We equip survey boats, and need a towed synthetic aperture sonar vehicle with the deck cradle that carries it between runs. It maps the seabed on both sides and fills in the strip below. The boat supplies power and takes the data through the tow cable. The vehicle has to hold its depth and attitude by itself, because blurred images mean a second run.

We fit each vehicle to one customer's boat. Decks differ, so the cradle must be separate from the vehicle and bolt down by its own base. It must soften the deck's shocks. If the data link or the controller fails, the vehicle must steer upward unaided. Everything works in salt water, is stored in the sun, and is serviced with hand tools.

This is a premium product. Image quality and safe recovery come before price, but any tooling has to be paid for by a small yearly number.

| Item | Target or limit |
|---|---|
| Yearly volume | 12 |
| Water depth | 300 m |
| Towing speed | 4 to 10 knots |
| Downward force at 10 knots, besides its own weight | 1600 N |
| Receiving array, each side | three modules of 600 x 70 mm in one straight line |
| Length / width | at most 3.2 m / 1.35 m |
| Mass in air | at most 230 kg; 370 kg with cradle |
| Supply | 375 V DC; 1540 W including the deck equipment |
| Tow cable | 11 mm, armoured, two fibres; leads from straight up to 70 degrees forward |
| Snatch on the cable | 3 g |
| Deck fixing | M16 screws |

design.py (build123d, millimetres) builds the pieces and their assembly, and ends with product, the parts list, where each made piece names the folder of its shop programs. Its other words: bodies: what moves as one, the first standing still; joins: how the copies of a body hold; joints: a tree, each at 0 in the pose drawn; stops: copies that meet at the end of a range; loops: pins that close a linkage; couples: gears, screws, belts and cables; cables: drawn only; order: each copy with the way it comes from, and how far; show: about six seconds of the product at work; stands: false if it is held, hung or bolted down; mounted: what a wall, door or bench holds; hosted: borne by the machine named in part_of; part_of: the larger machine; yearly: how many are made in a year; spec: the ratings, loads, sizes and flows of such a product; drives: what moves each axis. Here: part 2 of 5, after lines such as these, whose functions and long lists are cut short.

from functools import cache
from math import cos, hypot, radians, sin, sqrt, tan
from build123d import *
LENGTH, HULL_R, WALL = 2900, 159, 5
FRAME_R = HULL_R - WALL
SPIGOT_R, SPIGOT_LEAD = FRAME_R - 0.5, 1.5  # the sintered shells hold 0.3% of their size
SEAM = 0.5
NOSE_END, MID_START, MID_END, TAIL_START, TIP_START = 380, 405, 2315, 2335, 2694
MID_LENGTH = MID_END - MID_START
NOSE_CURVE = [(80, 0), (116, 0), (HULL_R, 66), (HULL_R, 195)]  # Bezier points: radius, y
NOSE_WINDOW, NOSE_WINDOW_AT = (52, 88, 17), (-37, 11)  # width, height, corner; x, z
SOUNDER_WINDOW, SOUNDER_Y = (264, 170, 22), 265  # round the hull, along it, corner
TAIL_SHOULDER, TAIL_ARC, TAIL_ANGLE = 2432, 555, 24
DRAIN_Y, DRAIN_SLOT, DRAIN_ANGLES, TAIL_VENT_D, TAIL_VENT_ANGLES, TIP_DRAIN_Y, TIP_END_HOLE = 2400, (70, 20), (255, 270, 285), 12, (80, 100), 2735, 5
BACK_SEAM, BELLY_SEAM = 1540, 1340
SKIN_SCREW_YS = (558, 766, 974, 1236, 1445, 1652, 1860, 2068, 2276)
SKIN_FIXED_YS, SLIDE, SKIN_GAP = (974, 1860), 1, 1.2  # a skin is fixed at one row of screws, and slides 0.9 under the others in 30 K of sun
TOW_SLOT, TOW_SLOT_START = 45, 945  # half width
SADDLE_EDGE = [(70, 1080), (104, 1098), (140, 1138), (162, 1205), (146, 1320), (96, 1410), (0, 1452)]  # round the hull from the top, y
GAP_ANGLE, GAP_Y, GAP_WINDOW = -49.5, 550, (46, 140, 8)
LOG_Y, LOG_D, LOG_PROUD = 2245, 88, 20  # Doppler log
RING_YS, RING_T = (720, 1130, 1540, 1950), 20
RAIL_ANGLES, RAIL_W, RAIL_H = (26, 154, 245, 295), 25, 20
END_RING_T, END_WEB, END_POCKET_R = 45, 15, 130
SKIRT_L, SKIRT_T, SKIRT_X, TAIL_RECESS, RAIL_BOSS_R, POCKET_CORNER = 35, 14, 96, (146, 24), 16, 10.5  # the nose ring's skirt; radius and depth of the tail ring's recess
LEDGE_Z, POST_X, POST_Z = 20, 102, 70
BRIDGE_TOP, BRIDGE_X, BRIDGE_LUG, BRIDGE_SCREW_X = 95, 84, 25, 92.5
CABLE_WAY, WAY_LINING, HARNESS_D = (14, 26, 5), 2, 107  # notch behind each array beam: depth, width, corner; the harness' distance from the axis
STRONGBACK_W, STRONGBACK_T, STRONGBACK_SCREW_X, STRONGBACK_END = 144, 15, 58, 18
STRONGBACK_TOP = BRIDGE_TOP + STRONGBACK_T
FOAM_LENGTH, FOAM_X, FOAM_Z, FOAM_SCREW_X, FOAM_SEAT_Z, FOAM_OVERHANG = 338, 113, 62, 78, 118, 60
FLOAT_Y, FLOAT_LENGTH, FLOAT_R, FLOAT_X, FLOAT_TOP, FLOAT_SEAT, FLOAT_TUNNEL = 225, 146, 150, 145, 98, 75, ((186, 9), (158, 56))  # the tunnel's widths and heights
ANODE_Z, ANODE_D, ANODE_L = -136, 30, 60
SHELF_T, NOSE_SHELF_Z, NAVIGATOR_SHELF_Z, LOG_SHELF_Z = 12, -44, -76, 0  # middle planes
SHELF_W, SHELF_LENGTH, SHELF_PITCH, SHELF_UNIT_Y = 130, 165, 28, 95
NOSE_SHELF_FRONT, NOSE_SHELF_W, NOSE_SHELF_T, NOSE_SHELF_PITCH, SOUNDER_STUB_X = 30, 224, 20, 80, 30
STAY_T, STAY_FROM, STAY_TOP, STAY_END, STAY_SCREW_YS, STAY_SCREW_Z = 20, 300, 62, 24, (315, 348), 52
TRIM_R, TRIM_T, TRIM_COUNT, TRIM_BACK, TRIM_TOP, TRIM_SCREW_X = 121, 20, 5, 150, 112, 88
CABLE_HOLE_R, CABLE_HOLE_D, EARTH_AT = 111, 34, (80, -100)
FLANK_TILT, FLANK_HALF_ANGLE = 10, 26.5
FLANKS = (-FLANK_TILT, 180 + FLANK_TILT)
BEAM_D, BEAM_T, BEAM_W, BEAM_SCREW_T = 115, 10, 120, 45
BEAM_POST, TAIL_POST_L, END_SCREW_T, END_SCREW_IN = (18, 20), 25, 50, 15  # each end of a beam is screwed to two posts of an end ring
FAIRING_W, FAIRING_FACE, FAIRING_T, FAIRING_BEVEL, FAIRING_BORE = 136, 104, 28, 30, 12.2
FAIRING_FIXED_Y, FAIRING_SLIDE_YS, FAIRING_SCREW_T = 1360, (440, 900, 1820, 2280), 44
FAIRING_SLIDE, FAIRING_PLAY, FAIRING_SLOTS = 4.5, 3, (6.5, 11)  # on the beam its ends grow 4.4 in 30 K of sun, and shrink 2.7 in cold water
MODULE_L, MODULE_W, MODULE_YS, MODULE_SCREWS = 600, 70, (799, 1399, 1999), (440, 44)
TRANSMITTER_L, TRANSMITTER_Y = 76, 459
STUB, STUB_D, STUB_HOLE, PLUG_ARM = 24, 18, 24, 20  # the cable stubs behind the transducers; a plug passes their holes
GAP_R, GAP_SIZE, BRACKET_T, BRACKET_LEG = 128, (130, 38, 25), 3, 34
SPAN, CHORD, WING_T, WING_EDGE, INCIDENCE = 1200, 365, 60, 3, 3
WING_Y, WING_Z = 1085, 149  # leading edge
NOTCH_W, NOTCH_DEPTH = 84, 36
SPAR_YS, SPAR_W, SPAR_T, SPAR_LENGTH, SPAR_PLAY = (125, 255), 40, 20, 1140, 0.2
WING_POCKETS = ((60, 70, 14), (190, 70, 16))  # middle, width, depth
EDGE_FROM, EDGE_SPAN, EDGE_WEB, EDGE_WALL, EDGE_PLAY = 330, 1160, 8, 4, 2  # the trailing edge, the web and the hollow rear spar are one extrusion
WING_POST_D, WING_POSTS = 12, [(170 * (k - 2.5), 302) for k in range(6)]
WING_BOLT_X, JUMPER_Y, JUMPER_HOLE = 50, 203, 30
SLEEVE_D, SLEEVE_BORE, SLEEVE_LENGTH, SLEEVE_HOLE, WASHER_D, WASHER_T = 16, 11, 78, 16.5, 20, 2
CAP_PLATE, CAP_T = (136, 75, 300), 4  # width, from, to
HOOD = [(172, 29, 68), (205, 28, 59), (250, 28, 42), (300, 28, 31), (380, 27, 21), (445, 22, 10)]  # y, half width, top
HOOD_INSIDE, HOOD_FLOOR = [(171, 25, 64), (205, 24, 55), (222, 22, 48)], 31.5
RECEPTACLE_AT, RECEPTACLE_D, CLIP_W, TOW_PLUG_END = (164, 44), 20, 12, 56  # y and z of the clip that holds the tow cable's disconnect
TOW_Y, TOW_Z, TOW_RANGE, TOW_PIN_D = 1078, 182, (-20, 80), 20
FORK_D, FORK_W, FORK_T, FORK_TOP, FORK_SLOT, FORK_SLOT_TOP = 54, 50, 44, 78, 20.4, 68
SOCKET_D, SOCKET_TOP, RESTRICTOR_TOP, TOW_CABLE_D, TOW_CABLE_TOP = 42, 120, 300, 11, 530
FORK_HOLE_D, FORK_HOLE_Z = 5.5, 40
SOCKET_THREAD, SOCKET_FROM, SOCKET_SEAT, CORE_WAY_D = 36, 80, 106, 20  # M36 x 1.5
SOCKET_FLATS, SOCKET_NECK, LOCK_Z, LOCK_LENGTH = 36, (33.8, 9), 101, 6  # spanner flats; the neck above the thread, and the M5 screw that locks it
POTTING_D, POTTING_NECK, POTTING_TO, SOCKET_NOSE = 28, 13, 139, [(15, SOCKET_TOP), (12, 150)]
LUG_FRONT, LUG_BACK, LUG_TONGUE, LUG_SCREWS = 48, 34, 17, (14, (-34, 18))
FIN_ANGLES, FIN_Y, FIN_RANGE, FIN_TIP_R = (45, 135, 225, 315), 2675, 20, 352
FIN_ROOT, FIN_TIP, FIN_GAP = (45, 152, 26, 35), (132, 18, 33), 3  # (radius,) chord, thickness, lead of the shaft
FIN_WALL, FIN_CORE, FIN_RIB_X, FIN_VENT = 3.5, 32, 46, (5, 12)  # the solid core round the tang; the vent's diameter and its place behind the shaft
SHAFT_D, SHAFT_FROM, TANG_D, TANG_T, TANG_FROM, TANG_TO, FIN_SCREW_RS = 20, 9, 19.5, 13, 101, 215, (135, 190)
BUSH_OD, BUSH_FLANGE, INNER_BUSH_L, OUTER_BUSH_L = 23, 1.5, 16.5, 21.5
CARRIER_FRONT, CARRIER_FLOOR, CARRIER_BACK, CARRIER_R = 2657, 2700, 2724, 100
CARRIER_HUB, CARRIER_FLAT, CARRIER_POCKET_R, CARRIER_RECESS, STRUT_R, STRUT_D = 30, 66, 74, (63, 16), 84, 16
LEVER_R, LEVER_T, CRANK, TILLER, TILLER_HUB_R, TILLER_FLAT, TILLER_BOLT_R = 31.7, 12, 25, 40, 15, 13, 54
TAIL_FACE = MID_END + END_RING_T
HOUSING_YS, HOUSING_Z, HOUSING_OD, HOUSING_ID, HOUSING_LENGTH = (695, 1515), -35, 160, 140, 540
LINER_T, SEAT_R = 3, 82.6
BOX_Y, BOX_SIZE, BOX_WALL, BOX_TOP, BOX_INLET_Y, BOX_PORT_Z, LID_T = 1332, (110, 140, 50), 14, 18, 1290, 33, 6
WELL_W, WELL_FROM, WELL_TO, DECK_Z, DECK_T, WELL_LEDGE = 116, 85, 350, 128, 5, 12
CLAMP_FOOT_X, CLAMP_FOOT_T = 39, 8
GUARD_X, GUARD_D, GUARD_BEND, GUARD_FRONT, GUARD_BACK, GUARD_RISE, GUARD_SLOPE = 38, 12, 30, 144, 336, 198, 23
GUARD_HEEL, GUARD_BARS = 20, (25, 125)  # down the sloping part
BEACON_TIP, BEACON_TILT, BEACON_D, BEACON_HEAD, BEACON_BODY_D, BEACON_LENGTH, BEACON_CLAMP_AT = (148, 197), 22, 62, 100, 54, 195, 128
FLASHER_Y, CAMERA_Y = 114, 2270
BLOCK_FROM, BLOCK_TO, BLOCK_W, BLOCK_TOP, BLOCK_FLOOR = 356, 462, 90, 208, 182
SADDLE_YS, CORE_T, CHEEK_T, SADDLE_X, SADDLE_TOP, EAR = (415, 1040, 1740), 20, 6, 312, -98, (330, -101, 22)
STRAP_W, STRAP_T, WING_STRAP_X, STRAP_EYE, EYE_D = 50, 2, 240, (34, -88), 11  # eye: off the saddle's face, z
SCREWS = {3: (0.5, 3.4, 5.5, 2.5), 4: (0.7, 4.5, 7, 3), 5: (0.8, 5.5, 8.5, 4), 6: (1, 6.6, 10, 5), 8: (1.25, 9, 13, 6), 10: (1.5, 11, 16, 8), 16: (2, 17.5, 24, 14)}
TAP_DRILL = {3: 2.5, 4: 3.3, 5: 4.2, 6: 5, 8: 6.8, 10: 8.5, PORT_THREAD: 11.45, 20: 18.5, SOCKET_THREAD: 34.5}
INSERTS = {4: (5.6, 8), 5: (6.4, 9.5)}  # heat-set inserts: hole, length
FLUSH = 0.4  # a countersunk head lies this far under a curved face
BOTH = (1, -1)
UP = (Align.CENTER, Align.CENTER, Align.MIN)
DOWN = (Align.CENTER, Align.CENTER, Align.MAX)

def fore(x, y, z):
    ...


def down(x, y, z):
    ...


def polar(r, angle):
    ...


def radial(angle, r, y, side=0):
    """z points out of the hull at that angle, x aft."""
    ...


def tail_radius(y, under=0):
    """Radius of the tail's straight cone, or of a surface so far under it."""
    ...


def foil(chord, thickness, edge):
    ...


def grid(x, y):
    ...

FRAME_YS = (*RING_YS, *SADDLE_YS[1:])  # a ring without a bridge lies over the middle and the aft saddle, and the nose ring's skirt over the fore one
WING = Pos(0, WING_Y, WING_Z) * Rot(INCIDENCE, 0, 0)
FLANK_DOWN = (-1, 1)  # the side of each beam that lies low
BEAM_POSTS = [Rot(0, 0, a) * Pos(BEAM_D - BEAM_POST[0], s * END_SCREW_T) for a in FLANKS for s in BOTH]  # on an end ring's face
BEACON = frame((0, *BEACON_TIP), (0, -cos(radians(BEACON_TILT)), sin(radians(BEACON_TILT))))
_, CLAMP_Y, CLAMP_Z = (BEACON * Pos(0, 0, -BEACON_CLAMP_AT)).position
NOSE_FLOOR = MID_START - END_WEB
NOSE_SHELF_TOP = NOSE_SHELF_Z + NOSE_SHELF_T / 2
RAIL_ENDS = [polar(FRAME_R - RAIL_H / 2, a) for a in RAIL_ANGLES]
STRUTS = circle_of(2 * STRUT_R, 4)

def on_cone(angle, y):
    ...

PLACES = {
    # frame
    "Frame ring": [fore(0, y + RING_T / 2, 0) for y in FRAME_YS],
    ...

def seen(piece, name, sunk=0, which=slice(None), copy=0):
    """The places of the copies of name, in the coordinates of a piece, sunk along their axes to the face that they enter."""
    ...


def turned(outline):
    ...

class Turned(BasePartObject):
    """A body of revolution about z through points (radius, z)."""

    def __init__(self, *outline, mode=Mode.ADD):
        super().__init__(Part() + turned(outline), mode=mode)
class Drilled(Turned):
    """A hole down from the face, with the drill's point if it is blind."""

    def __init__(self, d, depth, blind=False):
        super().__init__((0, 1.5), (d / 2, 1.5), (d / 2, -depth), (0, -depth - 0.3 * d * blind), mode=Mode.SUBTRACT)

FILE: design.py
class Tapped(Turned):
    """A blind thread, drilled two pitches deeper."""

    def __init__(self, size, depth):
        core, deep = TAP_DRILL[size] / 2, depth + 2 * SCREWS[size][0]
        super().__init__((0, 1.5), (size / 2, 1.5), (size / 2, -depth), (core, -depth), (core, -deep), (0, -deep - 0.6 * core), mode=Mode.SUBTRACT)


class Countersunk(Turned):
    """A clearance hole for an ISO 10642 screw, whose head ends on the face."""

    def __init__(self, size, depth, lift=1.0):
        head, clear = 1.12 * size, SCREWS[size][1] / 2
        super().__init__((0, lift), (head + lift, lift), (clear, clear - head), (clear, -depth), (0, -depth), mode=Mode.SUBTRACT)


class SlottedSink(BasePartObject):
    """The same, drawn out along x so that the piece can slide under the head."""

    def __init__(self, size, depth):
        head, clear = 1.12 * size, SCREWS[size][1] / 2
        side = [(head + 1, 1), (clear, clear - head), (clear, -depth)]
        section = Face(Wire.make_polygon([(-SLIDE, s * r, z) for s in BOTH for r, z in side[::s]]))
        ends = [Pos(s * SLIDE, 0, 0) * Rot(0, 0, 90 - 90 * s) * turned([(0, 1), *side, (0, -depth)]) for s in BOTH]
        super().__init__(Part() + Solid.extrude(section, (2 * SLIDE, 0, 0)) + ends, mode=Mode.SUBTRACT)


class HullCut(BasePartObject):
    """An opening with radial walls in the top of a hull that lies along y. Its outline is drawn on the unrolled outside."""

    def __init__(self, outline, mode=Mode.SUBTRACT):
        def laid(edge, height):
            count = 8 + int(edge.length / 14)
            points = [Vector(height * tan(p.X / HULL_R), p.Y, height) for p in (edge @ (k / count) for k in range(count + 1))]
            straight = edge.geom_type == GeomType.LINE
            return Edge.make_line(points[0], points[-1]) if straight else Edge.make_spline(points, parameters=list(range(count + 1)))

        wires = [Wire([laid(e, height) for e in outline.outer_wire().order_edges()]) for height in (60, HULL_R + 6)]
        super().__init__(Part() + Solid.make_loft(wires, ruled=True), mode=mode)


def rounded(width, length, corner, at):
    with BuildSketch(mode=Mode.PRIVATE) as sketch:
        with Locations(at):
            RectangleRounded(width, length, corner)
    return sketch.sketch.face()




def nose_curve(under):
    """The nose's curve, so far under its outside."""
    return [(r - under * a, y + under * b) for (r, y), (a, b) in zip(NOSE_CURVE, ((0, 1), (0.55, 1), (1, 0.55), (1, 0)))]


def make_nose():
    with BuildPart() as nose:
        with BuildSketch(Plane.XZ):
            with BuildLine():
                outer = Bezier(*NOSE_CURVE)
                inner = Bezier(*nose_curve(WALL))
                Polyline(outer @ 1, (HULL_R, NOSE_END - 0.2), (FRAME_R, NOSE_END - 0.2), inner @ 1)
                Polyline(inner @ 0, (0, WALL), (0, 0), outer @ 0)
            make_face()
        revolve(axis=Axis.Z)
        # well for the beacon deck, with a ledge on three sides
        well = Plane(origin=(0, DECK_Z, (WELL_FROM + WELL_TO) / 2), x_dir=(1, 0, 0), z_dir=(0, 1, 0))
        with BuildPart():
            with BuildSketch(well.offset(-12)):
                RectangleRounded(WELL_W + 8, WELL_TO - WELL_FROM + 8, 19)
            extrude(amount=50)
            with BuildSketch(Plane.XZ):
                with BuildLine():
                    midway = Bezier(*nose_curve(WALL / 2))
                    Polyline(midway @ 1, (HULL_R - WALL / 2, NOSE_END), (0, NOSE_END), (0, WALL / 2), midway @ 0)
                make_face()
            revolve(axis=Axis.Z, mode=Mode.INTERSECT)
        with BuildSketch(well):
            RectangleRounded(WELL_W, WELL_TO - WELL_FROM, 15)
        extrude(amount=40, mode=Mode.SUBTRACT)
        with BuildSketch(well):
            with Locations((0, -WELL_LEDGE / 2)):
                RectangleRounded(WELL_W - 2 * WELL_LEDGE, WELL_TO - WELL_FROM - WELL_LEDGE, 8)
        extrude(amount=-13, mode=Mode.SUBTRACT)
        with Locations(*seen("Nose", "Deck insert")):
            Drilled(INSERTS[5][0], 13)
        # obstacle sonar window, off centre to starboard
        with BuildSketch():
            with Locations((-NOSE_WINDOW_AT[0], NOSE_WINDOW_AT[1])):
                RectangleRounded(*NOSE_WINDOW)
        extrude(amount=20, mode=Mode.SUBTRACT)
        fillet(nose.faces().filter_by(Plane.XY).sort_by(Axis.Z)[0].inner_wires()[0].edges(), 2.5)
        with Locations(PLACES["Nose"][0].inverse() * Rot(0, 180, 0)):
            HullCut(rounded(*SOUNDER_WINDOW, (0, SOUNDER_Y)))
        with Locations(*seen("Nose", "Nose screw")):
            Countersunk(5, 7)
    return nose.part


def make_tail_cone():
    """Screwed to the tail ring and to the carrier, it takes the fins' pitch, yaw and roll loads to the frame."""
    a = radians(TAIL_ANGLE)
    end = TIP_START - 0.3

    def arc(under):
        return [(HULL_R - TAIL_ARC + (TAIL_ARC - under) * cos(t), TAIL_SHOULDER - TAIL_START + (TAIL_ARC - under) * sin(t)) for t in (0, a / 2, a)]

    with BuildPart() as cone:
        with BuildSketch(Plane.XZ):
            with BuildLine():
                ThreePointArc(*arc(0))
                ThreePointArc(*arc(WALL))
                Polyline(arc(0)[0], (HULL_R, SKIN_GAP), (FRAME_R, SKIN_GAP), arc(WALL)[0])
                Polyline(arc(0)[2], (tail_radius(end), end - TAIL_START), (tail_radius(end, WALL), end - TAIL_START), arc(WALL)[2])
            make_face()
        revolve(axis=Axis.Z)
        with Locations(*seen("Tail cone", "Fin", -120)):
            Drilled(SHAFT_D + 3, 40)
        with Locations(*seen("Tail cone", "Carrier screw")):
            Countersunk(5, 7)
        with Locations(*seen("Tail cone", "Tail screw")):
            SlottedSink(5, 7)  # for the scatter of its length
        # the tail's 18 l flood and drain in a few seconds, by slots at its lowest place and vents at its highest
        own = PLACES["Tail cone"][0].inverse()
        for angle in DRAIN_ANGLES:
            with BuildSketch(Plane(own * radial(angle, HULL_R, DRAIN_Y))):
                SlotOverall(*DRAIN_SLOT)
            extrude(amount=-2 * WALL, mode=Mode.SUBTRACT)
        with Locations(*(own * radial(angle, HULL_R, TAIL_FACE + TAIL_VENT_D) for angle in TAIL_VENT_ANGLES)):
            Drilled(TAIL_VENT_D, 2 * WALL)
    return cone.part


def make_tail_tip():
    """Comes off to reach the tiller bolts."""
    length, hollow = LENGTH - TIP_START, LENGTH - 22
    with BuildPart() as tip:
        Turned((tail_radius(TIP_START, WALL), 0), (tail_radius(TIP_START), 0), (tail_radius(LENGTH), length), (0, length), (0, hollow - TIP_START), (tail_radius(hollow, WALL), hollow - TIP_START))
        fillet(tip.edges().filter_by(GeomType.CIRCLE).sort_by(Axis.Z)[-1], 4)
        with Locations(*seen("Tail tip", "Tip screw")):
            Countersunk(5, 7)
        with Locations(PLACES["Tail tip"][0].inverse() * on_cone(270, TIP_DRAIN_Y)):
            Drilled(TAIL_VENT_D, 2 * WALL)  # drains it when level
        Hole(TIP_END_HOLE / 2)  # drains it when tail down
    return tip.part


def saddle_outline(shrink=0.0, y0=0.0):
    """The wing saddle's edge on the unrolled hull."""
    side = [(s - shrink * (s > 0), y - y0 + shrink * ((k < 2) - (k > 4))) for k, (s, y) in enumerate(SADDLE_EDGE)]
    with BuildSketch(mode=Mode.PRIVATE) as sketch:
        with BuildLine():
            Spline(*side, *((-x, y) for x, y in reversed(side[:-1])))
            Line(side[0], (-side[0][0], side[0][1]))
        make_face()
    return sketch.sketch.face()


BACK_HALF, BELLY_HALF = 90 + FLANK_TILT - FLANK_HALF_ANGLE, 90 - FLANK_TILT - FLANK_HALF_ANGLE
SKINS = {  # half angle, from, to
    "Fore back skin": (BACK_HALF, MID_START, BACK_SEAM),
    "Aft back skin": (BACK_HALF, BACK_SEAM, MID_END),
    "Fore belly skin": (BELLY_HALF, MID_START, BELLY_SEAM),
    "Aft belly skin": (BELLY_HALF, BELLY_SEAM, MID_END),
}


def skin_openings(name):
    y0 = SKINS[name][1] + SKIN_GAP
    if name == "Fore back skin":
        return [saddle_outline(y0=y0), rounded(2 * TOW_SLOT, 200, 25, (0, TOW_SLOT_START + 100 - y0))]
    if name == "Fore belly skin":
        return [rounded(*GAP_WINDOW, (s * HULL_R * radians(90 + GAP_ANGLE), GAP_Y - y0)) for s in BOTH]
    if name == "Aft belly skin":
        return [rounded(LOG_D + 6, LOG_D + 6, LOG_D / 2, (0, LOG_Y + 5 - y0))]
    return []


def skin_screws(name, fixed):
    _, start, end = SKINS[name]
    ys = SKIN_SCREW_YS * len(RAIL_ANGLES)
    return [p for p, y in zip(seen(name, "Skin screw"), ys) if p.position.Z > 0 and start < y < end and (y in SKIN_FIXED_YS) == fixed]


def skin(name):
    half, start, end = SKINS[name]
    length = end - start - 2 * SKIN_GAP
    with BuildPart() as shell:
        with BuildSketch(Plane.XZ):
            Circle(HULL_R)
            Circle(FRAME_R, mode=Mode.SUBTRACT)
            Polygon((0, 0), polar(400, 90 - half), (0, 400), polar(400, 90 + half), align=None, mode=Mode.INTERSECT)
        extrude(amount=-length)
        for opening in skin_openings(name):
            HullCut(opening)
        with Locations(*skin_screws(name, fixed=True)):
            Countersunk(5, 7)
        with Locations(*skin_screws(name, fixed=False)):
            SlottedSink(5, 7)
    return shell.part


def make_fore_back_skin():
    return skin("Fore back skin")


def make_aft_back_skin():
    return skin("Aft back skin")


def make_fore_belly_skin():
    return skin("Fore belly skin")


def make_aft_belly_skin():
    return skin("Aft belly skin")


FAIRING_WINDOW = (TRANSMITTER_Y - TRANSMITTER_L / 2 - FAIRING_PLAY - MID_START, MODULE_YS[-1] + MODULE_L / 2 + FAIRING_PLAY - MID_START)


def make_array_fairing():
    """Clamped at its middle; elsewhere it slides on shoulder screws, so that it can't bend the array."""
    edge = FAIRING_T - (FAIRING_W - FAIRING_FACE) / 2 * tan(radians(FAIRING_BEVEL))
    half = [(FAIRING_W / 2, 0), (FAIRING_W / 2, edge), (FAIRING_FACE / 2, FAIRING_T)]
    with BuildPart() as fairing:
        with BuildSketch(Plane.YZ.offset(FAIRING_SLIDE)):
            Polygon(*half, *((-t, z) for t, z in reversed(half)), align=None)
        extrude(amount=MID_LENGTH - 2 * FAIRING_SLIDE)
        with BuildSketch():
            with Locations((sum(FAIRING_WINDOW) / 2, 0)):
                RectangleRounded(FAIRING_WINDOW[1] - FAIRING_WINDOW[0], MODULE_W + 1, 6.5)
        extrude(amount=FAIRING_T, mode=Mode.SUBTRACT)
        with Locations(*seen("Array fairing", "Fairing screw", -FAIRING_BORE, slice(2))):
            CounterBoreHole(2.75, 5, FAIRING_BORE)
        for width, depth in zip(FAIRING_SLOTS, (FAIRING_T, FAIRING_BORE)):
            with BuildSketch(Plane.XY.offset(FAIRING_T)):
                with Locations(*((y - MID_START, s * FAIRING_SCREW_T) for y in FAIRING_SLIDE_YS for s in BOTH)):
                    SlotCenterToCenter(2 * FAIRING_SLIDE, width)
            extrude(amount=-depth, mode=Mode.SUBTRACT)
    return fairing.part


# No metal is bonded: the sleeves pin the spars at the root, and the shell slides on them, by 1.2 at each tip in 30 K of sun.


@cache
def wing_section(raise_by=0.0):
    with BuildSketch(Plane.YZ, mode=Mode.PRIVATE) as section:
        with BuildLine():
            side = foil(CHORD, WING_T, WING_EDGE)
            skin_line = Spline(*((y, raise_by + z) for y, z in reversed(side)), *((y, raise_by - z) for y, z in side[1:]))
            Line(skin_line @ 1, skin_line @ 0)
        make_face()
        Rectangle(3 * CHORD, WING_T, align=(Align.CENTER, Align.MIN), mode=Mode.INTERSECT)
    return section.sketch


def edge_plan(start, play=0):
    """The trailing edge's extrusion from there aft, seen from above; its ends are mitred at 45 degrees."""
    side = [(EDGE_SPAN / 2 + play + y - CHORD, y) for y in (start, CHORD + 10)]
    with BuildSketch(mode=Mode.PRIVATE) as plan:
        Polygon(*side, *((-x, y) for x, y in reversed(side)), align=None)
        if play:
            fillet(plan.vertices().group_by(Axis.Y)[0], 9)
    return plan.sketch


def make_wing_half():
    spar = (SPAR_W + 2 * SPAR_PLAY, SPAR_T / 2 + SPAR_PLAY)
    rear_length = EDGE_SPAN - 2 * (CHORD - SPAR_YS[1]) + SPAR_W
    with BuildPart() as half:
        loft([Pos(s * SPAN / 2) * wing_section() for s in BOTH], ruled=True)
        for length, y, width, depth in (*((SPAR_LENGTH, *pocket) for pocket in WING_POCKETS), (SPAR_LENGTH, SPAR_YS[0], *spar), (rear_length, SPAR_YS[1], *spar)):
            with BuildSketch():
                with Locations((0, y)):
                    RectangleRounded(length + 30, width, 9)
            extrude(amount=depth, mode=Mode.SUBTRACT)
        with BuildSketch():  # rebate for the web, through whose holes the posts of the two halves are joined
            add(edge_plan(SPAR_YS[1], EDGE_PLAY))
            with Locations(*WING_POSTS):
                Circle(WING_POST_D / 2, mode=Mode.SUBTRACT)
        extrude(amount=EDGE_WEB / 2 + SPAR_PLAY, mode=Mode.SUBTRACT)
        with BuildSketch():
            add(edge_plan(EDGE_FROM - SEAM, EDGE_PLAY))
            RectangleRounded(NOTCH_W, 2 * NOTCH_DEPTH, 9)  # clears the tow fork, and floods the wing
            with Locations((0, JUMPER_Y)):
                Circle(JUMPER_HOLE / 2)
            with Locations(*((s * WING_BOLT_X, y) for y in SPAR_YS for s in BOTH)):
                Circle(SLEEVE_HOLE / 2)
        extrude(amount=WING_T, mode=Mode.SUBTRACT)
    return half.part


def make_wing_edge():
    """Trailing edge and rear spar in one. The web takes a strap's load on the edge to the spar, at 60 MPa."""
    with BuildPart() as edge:
        extrude(wing_section(), EDGE_SPAN / 2, both=True)
        split(bisect_by=Plane.ZX.offset(EDGE_FROM))
        mirror(about=Plane.XY)
        with BuildSketch(Plane.YZ):
            with Locations((SPAR_YS[1], 0)):
                Rectangle(EDGE_FROM - SPAR_YS[1], EDGE_WEB, align=(Align.MIN, Align.CENTER))
                RectangleRounded(SPAR_W, SPAR_T, 1)
                RectangleRounded(SPAR_W - 2 * EDGE_WALL, SPAR_T - 2 * EDGE_WALL, 2, mode=Mode.SUBTRACT)
        extrude(amount=EDGE_SPAN / 2, both=True)
        extrude(edge_plan(SPAR_YS[0]), SPAR_T, both=True, mode=Mode.INTERSECT)
        with Locations(*WING_POSTS, *((s * WING_BOLT_X, SPAR_YS[1]) for s in BOTH)):
            Hole(SLEEVE_HOLE / 2)
    return edge.part


def make_wing_spar():
    with BuildPart() as spar:
        Box(SPAR_LENGTH, SPAR_W, SPAR_T)
        with GridLocations(2 * WING_BOLT_X, 0, 2, 1):
            Hole(SLEEVE_HOLE / 2)
    return spar.part


def make_wing_sleeve():
    """Takes the bolt's preload, 12 kN at 22 N m, off the plastics; its foot is cut to the wing's incidence."""
    with BuildPart() as sleeve:
        Cylinder(SLEEVE_D / 2, SLEEVE_LENGTH + 1, align=DOWN)
        Hole(SLEEVE_BORE / 2)
        split(bisect_by=Plane(Pos(0, 0, -SLEEVE_LENGTH) * Rot(-INCIDENCE, 0, 0)))
    return sleeve.part


def make_wing_saddle():
    underside = WING * Rot(0, 180, 0) * extrude(wing_section(), 200, both=True)
    with BuildPart() as saddle:
        with BuildSketch(Plane.XZ.offset(-WING_Y + 20)):
            Circle(HULL_R)
            with BuildSketch(mode=Mode.SUBTRACT):
                Circle(FRAME_R)
                with Locations((0, STRONGBACK_TOP)):
                    Rectangle(400, 100, align=(Align.CENTER, Align.MIN), mode=Mode.SUBTRACT)
        extrude(amount=-CHORD - 40)
        with BuildSketch(Plane.XY.offset(STRONGBACK_TOP)):
            with Locations((0, WING_Y)):
                RectangleRounded(NOTCH_W, 2 * NOTCH_DEPTH, 9)
            with Locations((0, BOX_INLET_Y)):
                Circle(JUMPER_HOLE / 2)
            with Locations((0, WING_Y + 130), (0, WING_Y + 262)):
                RectangleRounded(64, 70, 12)  # lightening
        extrude(amount=60, mode=Mode.SUBTRACT)
        with Locations(*PLACES["Wing bolt"]):
            Drilled(SLEEVE_HOLE, 100)
        HullCut(saddle_outline(0.7), mode=Mode.INTERSECT)
        add(underside, mode=Mode.SUBTRACT)
        with Locations(WING * Pos(0, -0.4, -0.01)):
            Box(400, CHORD, 50, align=(Align.CENTER, Align.MIN, Align.MIN), mode=Mode.SUBTRACT)
    return saddle.part


def hood_arch(y, half, top):
    with BuildSketch(Plane.XZ.offset(-y), mode=Mode.PRIVATE) as arch:
        with BuildLine():
            Bezier((-half, 2), (-half * 1.1, 2 + (top - 2) * 4 / 3), (half * 1.1, 2 + (top - 2) * 4 / 3), (half, 2))
            Line((half, 2), (-half, 2))
        make_face()
    return arch.sketch


def make_wing_cap():
    """Clamps the wing, and carries the hood by which the tow cable's whip goes below."""
    width, start, end = CAP_PLATE
    r, gap = RECEPTACLE_D / 2 + 0.1, RECEPTACLE_D / 2 - 0.6
    barb = sqrt(r**2 - gap**2)
    with BuildPart() as cap:
        extrude(wing_section(CAP_T), width / 2, both=True)
        with BuildSketch():
            with Locations((0, (start + end) / 2)):
                RectangleRounded(width, end - start, 16)
        extrude(amount=WING_T, mode=Mode.INTERSECT)
        loft([hood_arch(*section) for section in HOOD])
        with BuildPart(mode=Mode.SUBTRACT):
            loft([hood_arch(*section) for section in HOOD_INSIDE])
            split(bisect_by=Plane.XY.offset(HOOD_FLOOR))
        with Locations((0, JUMPER_Y, HOOD_FLOOR)):
            Drilled(JUMPER_HOLE, HOOD_FLOOR)
        with Locations(*seen("Wing cap", "Wing washer")):
            Cylinder(WASHER_D / 2 + 2, 20, align=DOWN)
            Cylinder(WASHER_D / 2 + 2, 6, align=UP, mode=Mode.SUBTRACT)
            Hole(SLEEVE_HOLE / 2)
        with BuildSketch(Plane(fore(0, *RECEPTACLE_AT))):  # the receptacle snaps in between two arms
            Circle(r + 2)
            with Locations((0, -r)):
                Rectangle(r, 8)
            Circle(r, mode=Mode.SUBTRACT)
            Polygon((-gap, barb), (gap, barb), (gap + 1, barb + 2), (2 * r, barb + 2), (0, 3 * r), (-2 * r, barb + 2), (-gap - 1, barb + 2), align=None, mode=Mode.SUBTRACT)
        extrude(amount=CLIP_W / 2, both=True)
        extrude(wing_section(), width, both=True, mode=Mode.SUBTRACT)
    return cap.part


def make_fin():
    """Hollow, to lighten the tail: it floods by its open root and a vent in its tip"""
    def blade(wall):
        sections = []
        for r, chord, thickness, lead in (FIN_ROOT, (FIN_TIP_R - wall, *FIN_TIP)):
            points = foil(chord, thickness, 2)
            side = [(2 * wall - lead, 0), *((x - lead, y - wall) for x, y in points[4:-2])] if wall else [(x - lead, y) for x, y in points]
            with BuildSketch(Plane.XY.offset(r), mode=Mode.PRIVATE) as section:
                with BuildLine():
                    Spline(*reversed(side), *((x, -y) for x, y in side[1:]))
                    Line(side[-1], (side[-1][0], -side[-1][1]))
                make_face()
            sections.append(section.sketch)
        return sections

    with BuildPart() as fin:
        loft(blade(0), ruled=True)
        with BuildPart(mode=Mode.SUBTRACT):
            loft(blade(FIN_WALL), ruled=True)
            with Locations((FIN_CORE / 2, 0)):
                Box(2 * FIN_CORE, FIN_CORE, TANG_TO + FIN_CORE / 2, align=(Align.MAX, Align.CENTER, Align.MIN), mode=Mode.SUBTRACT)
            with Locations((FIN_RIB_X, 0)):
                Box(FIN_WALL, FIN_CORE, FIN_TIP_R - FIN_CORE / 2, align=UP, mode=Mode.SUBTRACT)
        split(bisect_by=Plane(Pos(0, 0, tail_radius(FIN_Y) + FIN_GAP) * Rot(0, TAIL_ANGLE, 0)))
        with Locations((FIN_VENT[1], 0, FIN_TIP_R)):
            Drilled(FIN_VENT[0], 2 * FIN_WALL)
        with BuildSketch():
            Circle(TANG_D / 2 + 0.2)
            Rectangle(2 * SHAFT_D, TANG_T + 0.3, mode=Mode.INTERSECT)  # the tang's flats drive it
        extrude(amount=TANG_TO + 2, mode=Mode.SUBTRACT)
        with Locations(*seen("Fin", "Fin screw", which=slice(2))):
            Countersunk(4, 8)
    return fin.part


# Fittings on top


def make_docking_block():
    """Steadies the vehicle in the docking head. The nose strap runs through it, and presses it on the nose ring and its skirt."""
    with BuildPart() as block:
        with BuildSketch(Plane.XZ.offset(-BLOCK_FROM)):
            Polygon((-BLOCK_W / 2, 140), (BLOCK_W / 2, 140), (BLOCK_W / 2, BLOCK_TOP - 16), (BLOCK_W / 2 - 14, BLOCK_TOP), (14 - BLOCK_W / 2, BLOCK_TOP), (-BLOCK_W / 2, BLOCK_TOP - 16), align=None)
            Circle(HULL_R, mode=Mode.SUBTRACT)
        extrude(amount=BLOCK_FROM - BLOCK_TO)
        with Locations((0, SADDLE_YS[0], BLOCK_FLOOR)):
            Box(BLOCK_W, STRAP_W + 6, 8, align=UP, mode=Mode.SUBTRACT)
        with Locations(*PLACES["Block screw"]):
            Countersunk(6, 30, lift=0.2)
            Cylinder(7.2, BLOCK_TOP - BLOCK_FLOOR, align=UP, mode=Mode.SUBTRACT)
    return block.part


def make_nose_deck():
    with BuildPart() as deck:
        with BuildSketch():
            with Locations((0, (WELL_FROM + WELL_TO) / 2)):
                RectangleRounded(WELL_W - 1, WELL_TO - WELL_FROM - 1, 15)
            with Locations((0, WELL_TO)):
                RectangleRounded(BEACON_BODY_D + 2, 310, 20, mode=Mode.SUBTRACT)
            with Locations((0, CLAMP_Y)):
                RectangleRounded(BEACON_BODY_D + 13, 54, 3, mode=Mode.SUBTRACT)
            with Locations((0, FLASHER_Y)):
                Circle(10, mode=Mode.SUBTRACT)  # M20 x 1.5
        extrude(amount=DECK_T)
        with Locations(*seen("Nose deck", "Deck screw")):
            Drilled(5.5, DECK_T)
        with Locations(*seen("Nose deck", "Clamp foot screw", CLAMP_FOOT_T)):
            Drilled(4, DECK_T)
    return deck.part


def guard_corners():
    """Corners of the guard's centre line, as (y, z)."""
    apex = GUARD_RISE + GUARD_BEND * tan(radians(45 + GUARD_SLOPE / 2))
    foot = DECK_Z + DECK_T
    return [(GUARD_FRONT, foot), (GUARD_FRONT, apex), (GUARD_BACK, apex - (GUARD_BACK - GUARD_FRONT) * tan(radians(GUARD_SLOPE))), (GUARD_BACK, foot)]


def make_guard():
    with BuildPart() as guard:
        with BuildLine(Plane.YZ) as path:
            FilletPolyline(*guard_corners(), radius=[GUARD_BEND, GUARD_HEEL])
        with BuildSketch(Plane.XY.offset(DECK_Z + DECK_T)):
            with Locations((0, GUARD_FRONT)):
                Circle(GUARD_D / 2)
        sweep(path=path.wire())
    return guard.part


def make_guard_bar():
    with BuildPart() as bar:
        Cylinder(4, 2 * GUARD_X - GUARD_D)
    return bar.part


def make_beacon_clamp():
    """A slit collar on two feet."""
    tilt = Location(BEACON.position * 0, BEACON.orientation)
    with BuildPart() as clamp:
        with Locations((0, 0, DECK_Z - CLAMP_Z)):
            Box(2 * CLAMP_FOOT_X + 12, 16, CLAMP_FOOT_T, align=DOWN)
        with Locations(tilt):
            Cylinder(BEACON_BODY_D / 2 + 5, 20)
            with Locations((0, -BEACON_BODY_D / 2 - 7)):
                Box(20, 16, 14)
                Box(2, 24, 30, mode=Mode.SUBTRACT)
            Cylinder(BEACON_BODY_D / 2, 60, mode=Mode.SUBTRACT)
        with Locations(*seen("Beacon clamp", "Clamp screw")):
            Drilled(4.5, 20)
            Cylinder(3.8, 5, align=UP, mode=Mode.SUBTRACT)
        with Locations(*seen("Beacon clamp", "Clamp insert")):
            Drilled(*INSERTS[4])
        with Locations(*seen("Beacon clamp", "Clamp foot screw")):
            Drilled(4.5, CLAMP_FOOT_T)
    return clamp.part


# Tow joint

SOCKET_TAPPED = SOCKET_SEAT - SOCKET_FROM + 2.5


def make_tow_fork():
    """The socket is screwed into its barrel, and the cable's core leaves by the window."""
    with BuildPart() as fork:
        Turned((0, -FORK_T / 2), (FORK_D / 2, -FORK_T / 2), (FORK_D / 2, FORK_TOP - 6), (SOCKET_D / 2, FORK_TOP), (SOCKET_D / 2, SOCKET_SEAT - 0.5), (SOCKET_D / 2 - 0.5, SOCKET_SEAT), (0, SOCKET_SEAT))
        with BuildSketch(Plane.YZ):
            Circle(FORK_T / 2)
            Rectangle(FORK_T, SOCKET_TOP, align=(Align.CENTER, Align.MIN))
        extrude(amount=FORK_W / 2, both=True, mode=Mode.INTERSECT)
        with BuildSketch(Plane.XZ):
            SlotOverall(2 * FORK_SLOT_TOP, FORK_SLOT, rotation=90)
        extrude(amount=FORK_T, both=True, mode=Mode.SUBTRACT)
        with Locations((0, 0, SOCKET_SEAT)):
            Drilled(SOCKET_THREAD, SOCKET_TAPPED)
            Drilled(TAP_DRILL[SOCKET_THREAD], SOCKET_TAPPED + 3)
            Drilled(CORE_WAY_D, SOCKET_SEAT - FORK_SLOT_TOP + FORK_SLOT / 2)
        for d, z in ((TOW_PIN_D, 0), (FORK_HOLE_D, FORK_HOLE_Z)):  # the core is tied off at the small hole
            with Locations((0, 0, z)):
                Cylinder(d / 2, FORK_D, rotation=(0, 90, 0), mode=Mode.SUBTRACT)
        with Locations(*seen("Tow fork", "Tow pin set screw", -2)):
            Drilled(5, 14)
        with Locations(*seen("Tow fork", "Socket lock screw")):
            Drilled(5, LOCK_LENGTH)
    return fork.part


def make_tow_socket():
    """The armour is broomed out and potted in a cone 5.4 cable diameters long, which wedges it: 38 MPa on the resin when the cable breaks, at 60 kN.
    It is tightened to 150 N m by its flats. The lock screw's tip then stands in a pocket of its neck, and bears 50 N m of twist; the cable gives 5."""
    r, flange, top = SOCKET_THREAD / 2, SOCKET_D / 2, SOCKET_NOSE[-1][1]
    neck, neck_from = SOCKET_NECK[0] / 2, SOCKET_SEAT - SOCKET_NECK[1]
    with BuildPart() as socket:
        Turned((POTTING_D / 2, SOCKET_FROM), (r - 1, SOCKET_FROM), (r, SOCKET_FROM + 1), (r, neck_from), (neck, neck_from), (neck, SOCKET_SEAT), (flange, SOCKET_SEAT), (flange, SOCKET_TOP),
               *SOCKET_NOSE, (POTTING_NECK / 2, top), (POTTING_NECK / 2, POTTING_TO))
        with Locations(*((0, s * (SOCKET_FLATS + SOCKET_D) / 2, SOCKET_SEAT) for s in BOTH)):
            Box(SOCKET_D, SOCKET_D, SOCKET_TOP - SOCKET_SEAT, align=UP, mode=Mode.SUBTRACT)
        with Locations(*seen("Tow socket", "Socket lock screw", flange - neck)):
            Drilled(5.1, LOCK_LENGTH - flange + neck + 0.2, blind=True)  # spotted through the fork once the socket is tight
    return socket.part

def make_tow_lug():
    """The shoulders beside its tongue stop the fork at both ends of its swing."""
    foot, clear = STRONGBACK_TOP - TOW_Z, FORK_T / 2 + 1

    def shoulder(angle, side, y):
        """The line on which the fork's face rests at that angle, out to y."""
        way, rest = Vector(*polar(1, 90 + angle)), Vector(*polar(FORK_T / 2, angle + 90 + 90 * side))
        return [rest, rest + way * ((y - rest.X) / way.X)]

    front, back = shoulder(TOW_RANGE[1], 1, -LUG_FRONT), shoulder(TOW_RANGE[0], -1, LUG_BACK - 6)
    base = [(0, 0), *front, (-LUG_FRONT, foot), (LUG_BACK, foot), (LUG_BACK, back[1].Y)]
    with BuildPart() as lug:
        with BuildSketch(Plane.YZ):
            Polygon(*base, *reversed(back), align=None)
            Circle(clear, mode=Mode.SUBTRACT)
        extrude(amount=FORK_W / 2, both=True)
        with BuildSketch(Plane.YZ) as tongue:
            Polygon(*base, (0, back[1].Y), align=None)
            Circle(clear)
            fillet(tongue.vertices().filter_by(lambda v: abs(Vector(v).length - clear) < 0.01 and abs(v.X) < clear - 0.5), 6.5)
        extrude(amount=LUG_TONGUE / 2, both=True)
        Cylinder(BUSH_OD / 2, FORK_W, rotation=(0, 90, 0), mode=Mode.SUBTRACT)
        with Locations(*seen("Tow lug", "Lug screw", STRONGBACK_T)):
            Tapped(10, 23)
    return lug.part


def make_tow_pin():
    r, half = TOW_PIN_D / 2 - 0.02, FORK_W / 2
    with BuildPart() as pin:
        Turned((0, -half - 4), (r - 1, -half - 4), (r, -half - 3), (r, -half - 1.4), (9.5, -half - 1.4), (9.5, -half - 0.1), (r, -half - 0.1), (r, half), (13, half), (13, half + 2), (12, half + 3), (0, half + 3))  # DIN 471 groove
    return pin.part


# Frame


def make_rail():
    with BuildPart() as rail:
        with BuildSketch(Plane.YZ):
            with Locations((0, FRAME_R - RAIL_H)):
                Rectangle(RAIL_W, RAIL_H, align=(Align.CENTER, Align.MIN))
            Circle(FRAME_R, mode=Mode.INTERSECT)
        extrude(amount=MID_LENGTH)
        with Locations(*seen("Rail", "Rail screw", which=slice(len(FRAME_YS)))):
            Countersunk(8, RAIL_H)
        with Locations(*seen("Rail", "Skin screw", WALL - FLUSH, slice(len(SKIN_SCREW_YS)))):
            Tapped(5, 14)
        with Locations(*seen("Rail", "End ring screw", END_RING_T, slice(0, 8, 4))):
            Tapped(8, 18)
    return rail.part


def make_frame_ring():
    """Open at the top, so that a pressure housing can be laid in; the harness drops into a notch behind each beam."""
    inward = (Align.MIN, Align.CENTER)
    with BuildPart() as ring:
        with BuildSketch():
            Circle(FRAME_R)
            for angle in RAIL_ANGLES:
                with Locations(Rot(0, 0, angle) * Pos(FRAME_R - RAIL_H, 0)):
                    Rectangle(40, RAIL_W + (0.5 if angle > 180 else 20), align=inward, mode=Mode.SUBTRACT)
            for angle, low in zip(FLANKS, FLANK_DOWN):
                with Locations(Rot(0, 0, angle) * Pos(BEAM_D, -10 * low)):
                    Rectangle(60, FAIRING_W + 22, align=inward, mode=Mode.SUBTRACT)
                with Locations(Rot(0, 0, angle) * Pos(BEAM_D, 0)):
                    RectangleRounded(2 * CABLE_WAY[0], *CABLE_WAY[1:], mode=Mode.SUBTRACT)
            with Locations((0, HOUSING_Z)):
                Circle(SEAT_R, mode=Mode.SUBTRACT)
            for width, z in ((2 * SEAT_R, HOUSING_Z), (2 * POST_X, LEDGE_Z), (400, POST_Z)):
                with Locations((0, z)):
                    Rectangle(width, 200, align=(Align.CENTER, Align.MIN), mode=Mode.SUBTRACT)
        extrude(amount=RING_T)
        with Locations(*seen("Frame ring", "Rail screw", RAIL_H - FLUSH, slice(0, None, len(FRAME_YS)))):
            Tapped(8, 12.5)
        with Locations(*(p for p in seen("Frame ring", "Beam screw", BEAM_T) if 0 < p.position.Z < RING_T)):
            Tapped(6, 12)
        with Locations(*seen("Frame ring", "Bridge screw", BRIDGE_LUG, slice(2))):
            Tapped(8, 17)
        with Locations((0, ANODE_Z, RING_T)):
            Drilled(6, RING_T)
        with Locations(*((s * EARTH_AT[0], EARTH_AT[1], RING_T) for s in BOTH)):
            Drilled(5, RING_T)
    return ring.part


def make_ring_bridge():
    """Closes a frame ring and squeezes the housing's liner."""
    low = (Align.CENTER, Align.MIN)
    with BuildPart() as bridge:
        with BuildSketch():
            with Locations((0, LEDGE_Z)):
                Rectangle(2 * POST_X - 1, BRIDGE_LUG, align=low)
                Rectangle(2 * BRIDGE_X, BRIDGE_TOP - LEDGE_Z, align=low)
            with Locations((0, HOUSING_Z)):
                Circle(SEAT_R, mode=Mode.SUBTRACT)
        extrude(amount=RING_T)
        with Locations(*seen("Ring bridge", "Bridge screw", which=slice(2))):
            Drilled(9, BRIDGE_LUG)
        with Locations(*seen("Ring bridge", "Strongback screw", STRONGBACK_T, slice(2))):
            Tapped(10, 18)
        with Locations(*seen("Ring bridge", "Foam screw", FOAM_SEAT_Z - BRIDGE_TOP, slice(2))):
            Tapped(6, 14)
    return bridge.part


def end_ring(band):
    """A dished bulkhead whose rim shows as a bright band, with a spigot for the nose or the tail."""
    return [(0, 0), (HULL_R, 0), (HULL_R, band), (SPIGOT_R, band), (SPIGOT_R, END_RING_T - SPIGOT_LEAD), (SPIGOT_R - SPIGOT_LEAD, END_RING_T), (0, END_RING_T)]


def end_screws(piece):
    """The beam screws that go into an end ring's posts."""
    return [p for p in seen(piece, "Beam screw", BEAM_T) if abs(p.position.Z) < END_RING_T]


def make_nose_ring():
    """Its skirt reaches aft under the skins, so that the nose strap's 4.9 kN go straight through it, from the docking block to the fore saddle."""
    with BuildPart() as ring:
        Turned(*end_ring(MID_START - NOSE_END))
        with BuildSketch():
            Circle(FRAME_R)
            Circle(FRAME_R - SKIRT_T, mode=Mode.SUBTRACT)
            Rectangle(2 * SKIRT_X, 2 * HULL_R, mode=Mode.INTERSECT)
            with Locations(*(Rot(0, 0, angle) * Pos(FRAME_R, 0) for angle in RAIL_ANGLES)):
                Rectangle(2 * RAIL_H, RAIL_W + 2, mode=Mode.SUBTRACT)
            with Locations(*BEAM_POSTS):
                Rectangle(*BEAM_POST, align=(Align.MIN, Align.CENTER))
        extrude(amount=-SKIRT_L)
        with Locations(*end_screws("Nose ring")):
            Tapped(6, 12)
        with Locations((0, 0, END_WEB)):
            Cylinder(END_POCKET_R, END_RING_T, align=UP, mode=Mode.SUBTRACT)
        with BuildSketch():
            with Locations((0, 55)):
                RectangleRounded(170, 90, 40)  # cable way
        extrude(amount=END_WEB, mode=Mode.SUBTRACT)
        with Locations(*seen("Nose ring", "End ring screw", which=slice(4))):
            Countersunk(8, END_RING_T)
        with Locations(*seen("Nose ring", "Nose shelf screw"), *seen("Nose ring", "Stay screw", which=slice(0, None, 3))):
            Countersunk(8, END_WEB)
        with Locations(*seen("Nose ring", "Shelf screw", which=slice(3))):
            Countersunk(6, END_WEB)
        with Locations(*seen("Nose ring", "Nose screw", HULL_R - SPIGOT_R - FLUSH)):
            Tapped(5, 13)
        with Locations(*seen("Nose ring", "Block screw", BLOCK_FLOOR - sqrt(HULL_R**2 - 22**2))):
            Tapped(6, 15)
    return ring.part


def make_tail_ring():
    with BuildPart() as ring:
        Turned(*end_ring(TAIL_START - MID_END))
        for r, depth in (TAIL_RECESS, (END_POCKET_R, END_RING_T - END_WEB)):
            with BuildSketch():  # the pocket leaves a boss for each rail and each post
                Circle(r)
                with Locations(*RAIL_ENDS):
                    Circle(RAIL_BOSS_R, mode=Mode.SUBTRACT)
                with Locations(*BEAM_POSTS):
                    Rectangle(HULL_R, BEAM_POST[1], align=(Align.MIN, Align.CENTER), mode=Mode.SUBTRACT)
                offset(amount=-POCKET_CORNER)
                offset(amount=POCKET_CORNER)
            extrude(amount=depth, mode=Mode.SUBTRACT)
        with BuildSketch():
            with Locations(*BEAM_POSTS):
                Rectangle(*BEAM_POST, align=(Align.MIN, Align.CENTER))
        extrude(amount=-TAIL_POST_L)
        with Locations(*end_screws("Tail ring")):
            Tapped(6, 12)
        with PolarLocations(CABLE_HOLE_R, 4):
            Hole(CABLE_HOLE_D / 2)  # cable and oil ways
        with Locations(*seen("Tail ring", "End ring screw", which=slice(4, 8))):
            Countersunk(8, END_RING_T)
        with Locations(*seen("Tail ring", "Shelf screw", which=slice(3, 6))):
            Countersunk(6, END_WEB)
        with Locations(*seen("Tail ring", "Actuator screw")):
            Drilled(5.5, END_WEB)
        with Locations(*seen("Tail ring", "Strut screw")):
            Drilled(9, END_WEB)
        with Locations(*seen("Tail ring", "Tail screw", HULL_R - SPIGOT_R - FLUSH)):
            Tapped(5, 13)
    return ring.part


def make_strongback():
    start, end = RING_YS[0] - STRONGBACK_END, RING_YS[2] + STRONGBACK_END
    with BuildPart() as plate:
        with BuildSketch():
            with Locations((0, (start + end) / 2)):
                RectangleRounded(STRONGBACK_W, end - start, 8)
            for y, length in ((870, 240), (1460, 100)):
                with Locations((0, y)):
                    RectangleRounded(80, length, 30, mode=Mode.SUBTRACT)
            with Locations((0, BOX_INLET_Y)):
                Circle(JUMPER_HOLE / 2, mode=Mode.SUBTRACT)
        extrude(amount=STRONGBACK_T)
        with Locations(*seen("Strongback", "Strongback screw")):
            Countersunk(10, STRONGBACK_T)
        with Locations(*seen("Strongback", "Box screw")):
            Countersunk(5, STRONGBACK_T)
        with Locations(*seen("Strongback", "Lug screw")):
            Drilled(11, STRONGBACK_T)
        with Locations(*seen("Strongback", "Wing bolt")):
            Drilled(10, 110)
    return plate.part


def make_buoyancy_block():
    with BuildPart() as block:
        with BuildSketch(Plane.XZ.offset(FOAM_OVERHANG)):
            with Locations((0, FOAM_Z)):
                Rectangle(2 * FOAM_X, HULL_R, align=(Align.CENTER, Align.MIN))
            Circle(FRAME_R - 2, mode=Mode.INTERSECT)
        extrude(amount=-FOAM_LENGTH)
        with BuildSketch():
            with Locations((0, STRONGBACK_END + POCKET_CORNER)):
                RectangleRounded(STRONGBACK_W + 2, 2 * FOAM_OVERHANG, POCKET_CORNER, align=(Align.CENTER, Align.MAX))
        extrude(amount=STRONGBACK_TOP + 1, mode=Mode.SUBTRACT)
        Box(2 * HULL_R, RING_T + 4, BRIDGE_TOP, align=UP, mode=Mode.SUBTRACT)
        with Locations(*seen("Buoyancy block", "Foam screw")):
            Drilled(6.6, FOAM_SEAT_Z - BRIDGE_TOP)
            Cylinder(7, 30, align=UP, mode=Mode.SUBTRACT)
    return block.part


def make_nose_float():
    """The same foam, standing on the nose shelf over the sensors."""
    low = (Align.CENTER, Align.MIN)
    with BuildPart() as block:
        with BuildSketch(Plane.XZ):
            with Locations((0, NOSE_SHELF_TOP)):
                Rectangle(2 * FLOAT_X, FLOAT_TOP - NOSE_SHELF_TOP, align=low)
                for size in FLOAT_TUNNEL:
                    Rectangle(*size, align=low, mode=Mode.SUBTRACT)
            Circle(FLOAT_R, mode=Mode.INTERSECT)
        extrude(amount=FLOAT_LENGTH / 2, both=True)
        with Locations(*seen("Nose float", "Float screw")):
            Drilled(6.6, FLOAT_SEAT)
            Cylinder(7, FLOAT_TOP, align=UP, mode=Mode.SUBTRACT)
    return block.part


def make_array_beam():
    on_beam = lambda name, sunk=0: [p for p in seen("Array beam", name, sunk) if p.position.Z > -BEAM_D]
    with BuildPart() as beam:
        with BuildSketch():
            with Locations((SEAM, 0)):
                Rectangle(MID_LENGTH - 2 * SEAM, BEAM_W, align=(Align.MIN, Align.CENTER))
            with Locations(*((y - MID_START, 0) for y in (TRANSMITTER_Y, *MODULE_YS))):
                Circle(STUB_HOLE / 2, mode=Mode.SUBTRACT)
        extrude(amount=BEAM_T)
        with Locations(*on_beam("Beam screw")):
            Countersunk(6, BEAM_T)
        with Locations(*on_beam("Module screw")):
            Drilled(5.8, BEAM_T)  # ISO 273 coarse, as the dowels place the modules
        with Locations(*on_beam("Module dowel")):
            Hole(3)
        with Locations(*on_beam("Fairing screw"), *on_beam("Slide screw"), *((GAP_Y - MID_START + x, t) for x, t in grid(96, 88))):
            Hole(2.5)
    return beam.part


GAP_BEND = -GAP_ANGLE - FLANK_TILT
BRACKET_HEEL = (GAP_R - BEAM_D * cos(radians(GAP_BEND))) / sin(radians(GAP_BEND))  # where the outer faces of the legs meet
BRACKET_FOOT = (GAP_R * sin(radians(GAP_BEND)) - BRACKET_HEEL) / cos(radians(GAP_BEND)) + GAP_SIZE[1] / 2


def make_gap_bracket():
    heel, way = Vector(-BRACKET_HEEL, 0), Vector(*polar(1, 180 + GAP_BEND))
    inward = way.rotate(Axis.Z, 90) * BRACKET_T
    toe, inner_heel = heel + way * BRACKET_FOOT, heel + Vector(BRACKET_T * tan(radians(GAP_BEND / 2)), -BRACKET_T)
    with BuildPart() as bracket:
        with BuildSketch(Plane.YZ) as section:
            Polygon((-BRACKET_LEG, 0), heel, toe, toe + inward, inner_heel, (-BRACKET_LEG, -BRACKET_T), align=None)
            fillet(section.vertices().sort_by_distance(heel)[0], 2 * BRACKET_T)
            fillet(section.vertices().sort_by_distance(inner_heel)[0], BRACKET_T)
        extrude(amount=GAP_SIZE[0] / 2, both=True)
        with Locations(*seen("Gap bracket", "Bracket screw", which=slice(2)), *seen("Gap bracket", "Gap filler screw", which=slice(2))):
            Drilled(5.5, BRACKET_T)
        with Locations(*seen("Gap bracket", "Gap filler", which=slice(1))):
            Drilled(STUB_HOLE, BRACKET_T)
    return bracket.part


def make_nose_shelf():
    """Carries the nose's sensors; the obstacle sonar stands on its tongue, and the trim weights are screwed to its shoulders."""
    back = (Align.CENTER, Align.MAX)
    with BuildPart() as shelf:
        with BuildSketch(Plane.XY.offset(-NOSE_SHELF_T / 2)):
            Rectangle(NOSE_SHELF_W, NOSE_FLOOR - TRIM_BACK, align=back)
            with Locations((NOSE_WINDOW_AT[0], 0)):
                Rectangle(NOSE_WINDOW[0], NOSE_FLOOR - NOSE_SHELF_FRONT, align=back)
            with Locations((SOUNDER_STUB_X, SOUNDER_Y - NOSE_FLOOR)):
                Circle(15, mode=Mode.SUBTRACT)
        extrude(amount=NOSE_SHELF_T)
        with Locations(*seen("Nose shelf", "Nose shelf screw", END_WEB)):
            Tapped(8, 17)
        with Locations(*seen("Nose shelf", "Trim screw", TRIM_COUNT * TRIM_T)):
            Tapped(10, 23)
        with Locations(*seen("Nose shelf", "Float screw", FLOAT_SEAT)):
            Drilled(6, NOSE_SHELF_T)
        with Locations(*(p for k, p in enumerate(seen("Nose shelf", "Stay screw")) if k % 3)):
            Countersunk(8, NOSE_SHELF_T)
        with Locations(*seen("Nose shelf", "Nose unit screw")):
            Countersunk(5, NOSE_SHELF_T)
        with Locations(*seen("Nose shelf", "Sounder screw")):
            Drilled(6.6, NOSE_SHELF_T)
    return shelf.part


def make_shelf_stay():
    """Two of them take the shelf's 340 N m in a snatch of 3 g to the nose ring, with 1.6 kN in each upper screw."""
    with BuildPart() as stay:
        with BuildSketch():
            Polygon((STAY_FROM, NOSE_SHELF_TOP), (NOSE_FLOOR, NOSE_SHELF_TOP), (NOSE_FLOOR, STAY_TOP), (NOSE_FLOOR - 1.5 * STAY_END, STAY_TOP), (STAY_FROM, NOSE_SHELF_TOP + STAY_END), align=None)
        extrude(amount=STAY_T)
        with Locations(*seen("Shelf stay", "Stay screw", END_WEB, slice(1))):
            Tapped(8, 22)
        with Locations(*seen("Shelf stay", "Stay screw", NOSE_SHELF_T, slice(1, 3))):
            Tapped(8, 17)
    return stay.part


def make_sensor_shelf():
    with BuildPart() as shelf:
        with BuildSketch(Plane.XY.offset(-SHELF_T / 2)) as plan:
            Rectangle(SHELF_W, SHELF_LENGTH, align=(Align.CENTER, Align.MIN))
            fillet(plan.vertices().group_by(Axis.Y)[-1], 40)
        extrude(amount=SHELF_T)
        with Locations(*seen("Sensor shelf", "Shelf screw", END_WEB, slice(3))):
            Tapped(6, 17)
        with Locations(*seen("Sensor shelf", "Upper unit screw", which=slice(4))):
            Countersunk(6, SHELF_T)
        with Locations(*seen("Sensor shelf", "Log screw", copy=1)):
            Hole(3, 80)
    return shelf.part


def make_trim_weight():
    """Its window passes over the obstacle sonar and the shelf's tongue, and its notch takes the flasher."""
    with BuildPart() as weight:
        with BuildSketch():
            Circle(TRIM_R)
            with Locations((0, TRIM_TOP)):
                Rectangle(2 * TRIM_R, TRIM_R, align=(Align.CENTER, Align.MIN), mode=Mode.SUBTRACT)
                Rectangle(24, TRIM_TOP + TRIM_T, mode=Mode.SUBTRACT)
            with Locations((NOSE_WINDOW_AT[0], NOSE_SHELF_TOP - NOSE_SHELF_T - 1)):
                RectangleRounded(NOSE_WINDOW[0] + 8, NOSE_WINDOW[1] + NOSE_SHELF_T + 5, 3, align=(Align.CENTER, Align.MIN), mode=Mode.SUBTRACT)
        extrude(amount=TRIM_T)
        with Locations(*((s * TRIM_SCREW_X, NOSE_SHELF_Z) for s in BOTH)):
            Hole(5.5)
    return weight.part


# Tail gear


def make_tail_carrier():
    """Holds two bushes for each fin shaft, with the tiller between them, and centres the tail's shells."""
    seat = WALL + 0.2
    knee = CARRIER_BACK - (CARRIER_R - tail_radius(CARRIER_BACK, seat)) / tan(radians(TAIL_ANGLE))
    thick = CARRIER_BACK - CARRIER_FRONT
    with BuildPart() as carrier:
        Turned((0, 0), (CARRIER_R, 0), (CARRIER_R, knee - CARRIER_FRONT), (tail_radius(CARRIER_BACK, seat), thick), (0, thick))
        with BuildSketch() as pocket:
            Circle(CARRIER_POCKET_R)
            Rectangle(2 * CARRIER_FLAT, 2 * CARRIER_FLAT, rotation=45, mode=Mode.INTERSECT)
            fillet(pocket.vertices(), 12)
            RectangleRounded(2 * CARRIER_HUB, 2 * CARRIER_HUB, 14, rotation=45, mode=Mode.SUBTRACT)
        extrude(amount=CARRIER_FLOOR - CARRIER_FRONT, mode=Mode.SUBTRACT)
        with Locations((0, 0, thick)):
            Drilled(2 * CARRIER_RECESS[0], CARRIER_RECESS[1])  # lightens the tail
        with Locations(*seen("Tail carrier", "Fin", -CARRIER_R)):
            Drilled(BUSH_OD, CARRIER_R - SHAFT_FROM + 1, blind=True)
        with PolarLocations(TILLER_BOLT_R, 4, 45):
            Hole(7)  # an 8 mm rod holds each tiller through these while its shaft goes in; then the bolt follows
        with Locations(*(down(x, y, 0) for x, y in STRUTS)):
            Tapped(8, 15)
        with Locations(*seen("Tail carrier", "Tip screw", seat - FLUSH), *seen("Tail carrier", "Carrier screw", seat - FLUSH)):
            Tapped(5, 13)
    return carrier.part


STRUT_LENGTH = CARRIER_FRONT - TAIL_FACE


def make_tail_strut():
    r, end = STRUT_D / 2, STRUT_LENGTH
    with BuildPart() as strut:
        Turned((0, 0), (r - 0.5, 0), (r, 0.5), (r, end), (3.1, end), (3.1, end + 2.5), (4, end + 2.5), (4, end + 11), (3, end + 12), (0, end + 12))
        with Locations(down(0, 0, 0)):
            Tapped(8, 18)
        with Locations((0, 0, end - 40)):
            Cylinder(2.5, STRUT_D + 2, rotation=(0, 90, 0), mode=Mode.SUBTRACT)  # for a tommy bar
    return strut.part


COLLAR_FROM = CARRIER_FLAT + OUTER_BUSH_L - BUSH_FLANGE + 0.2
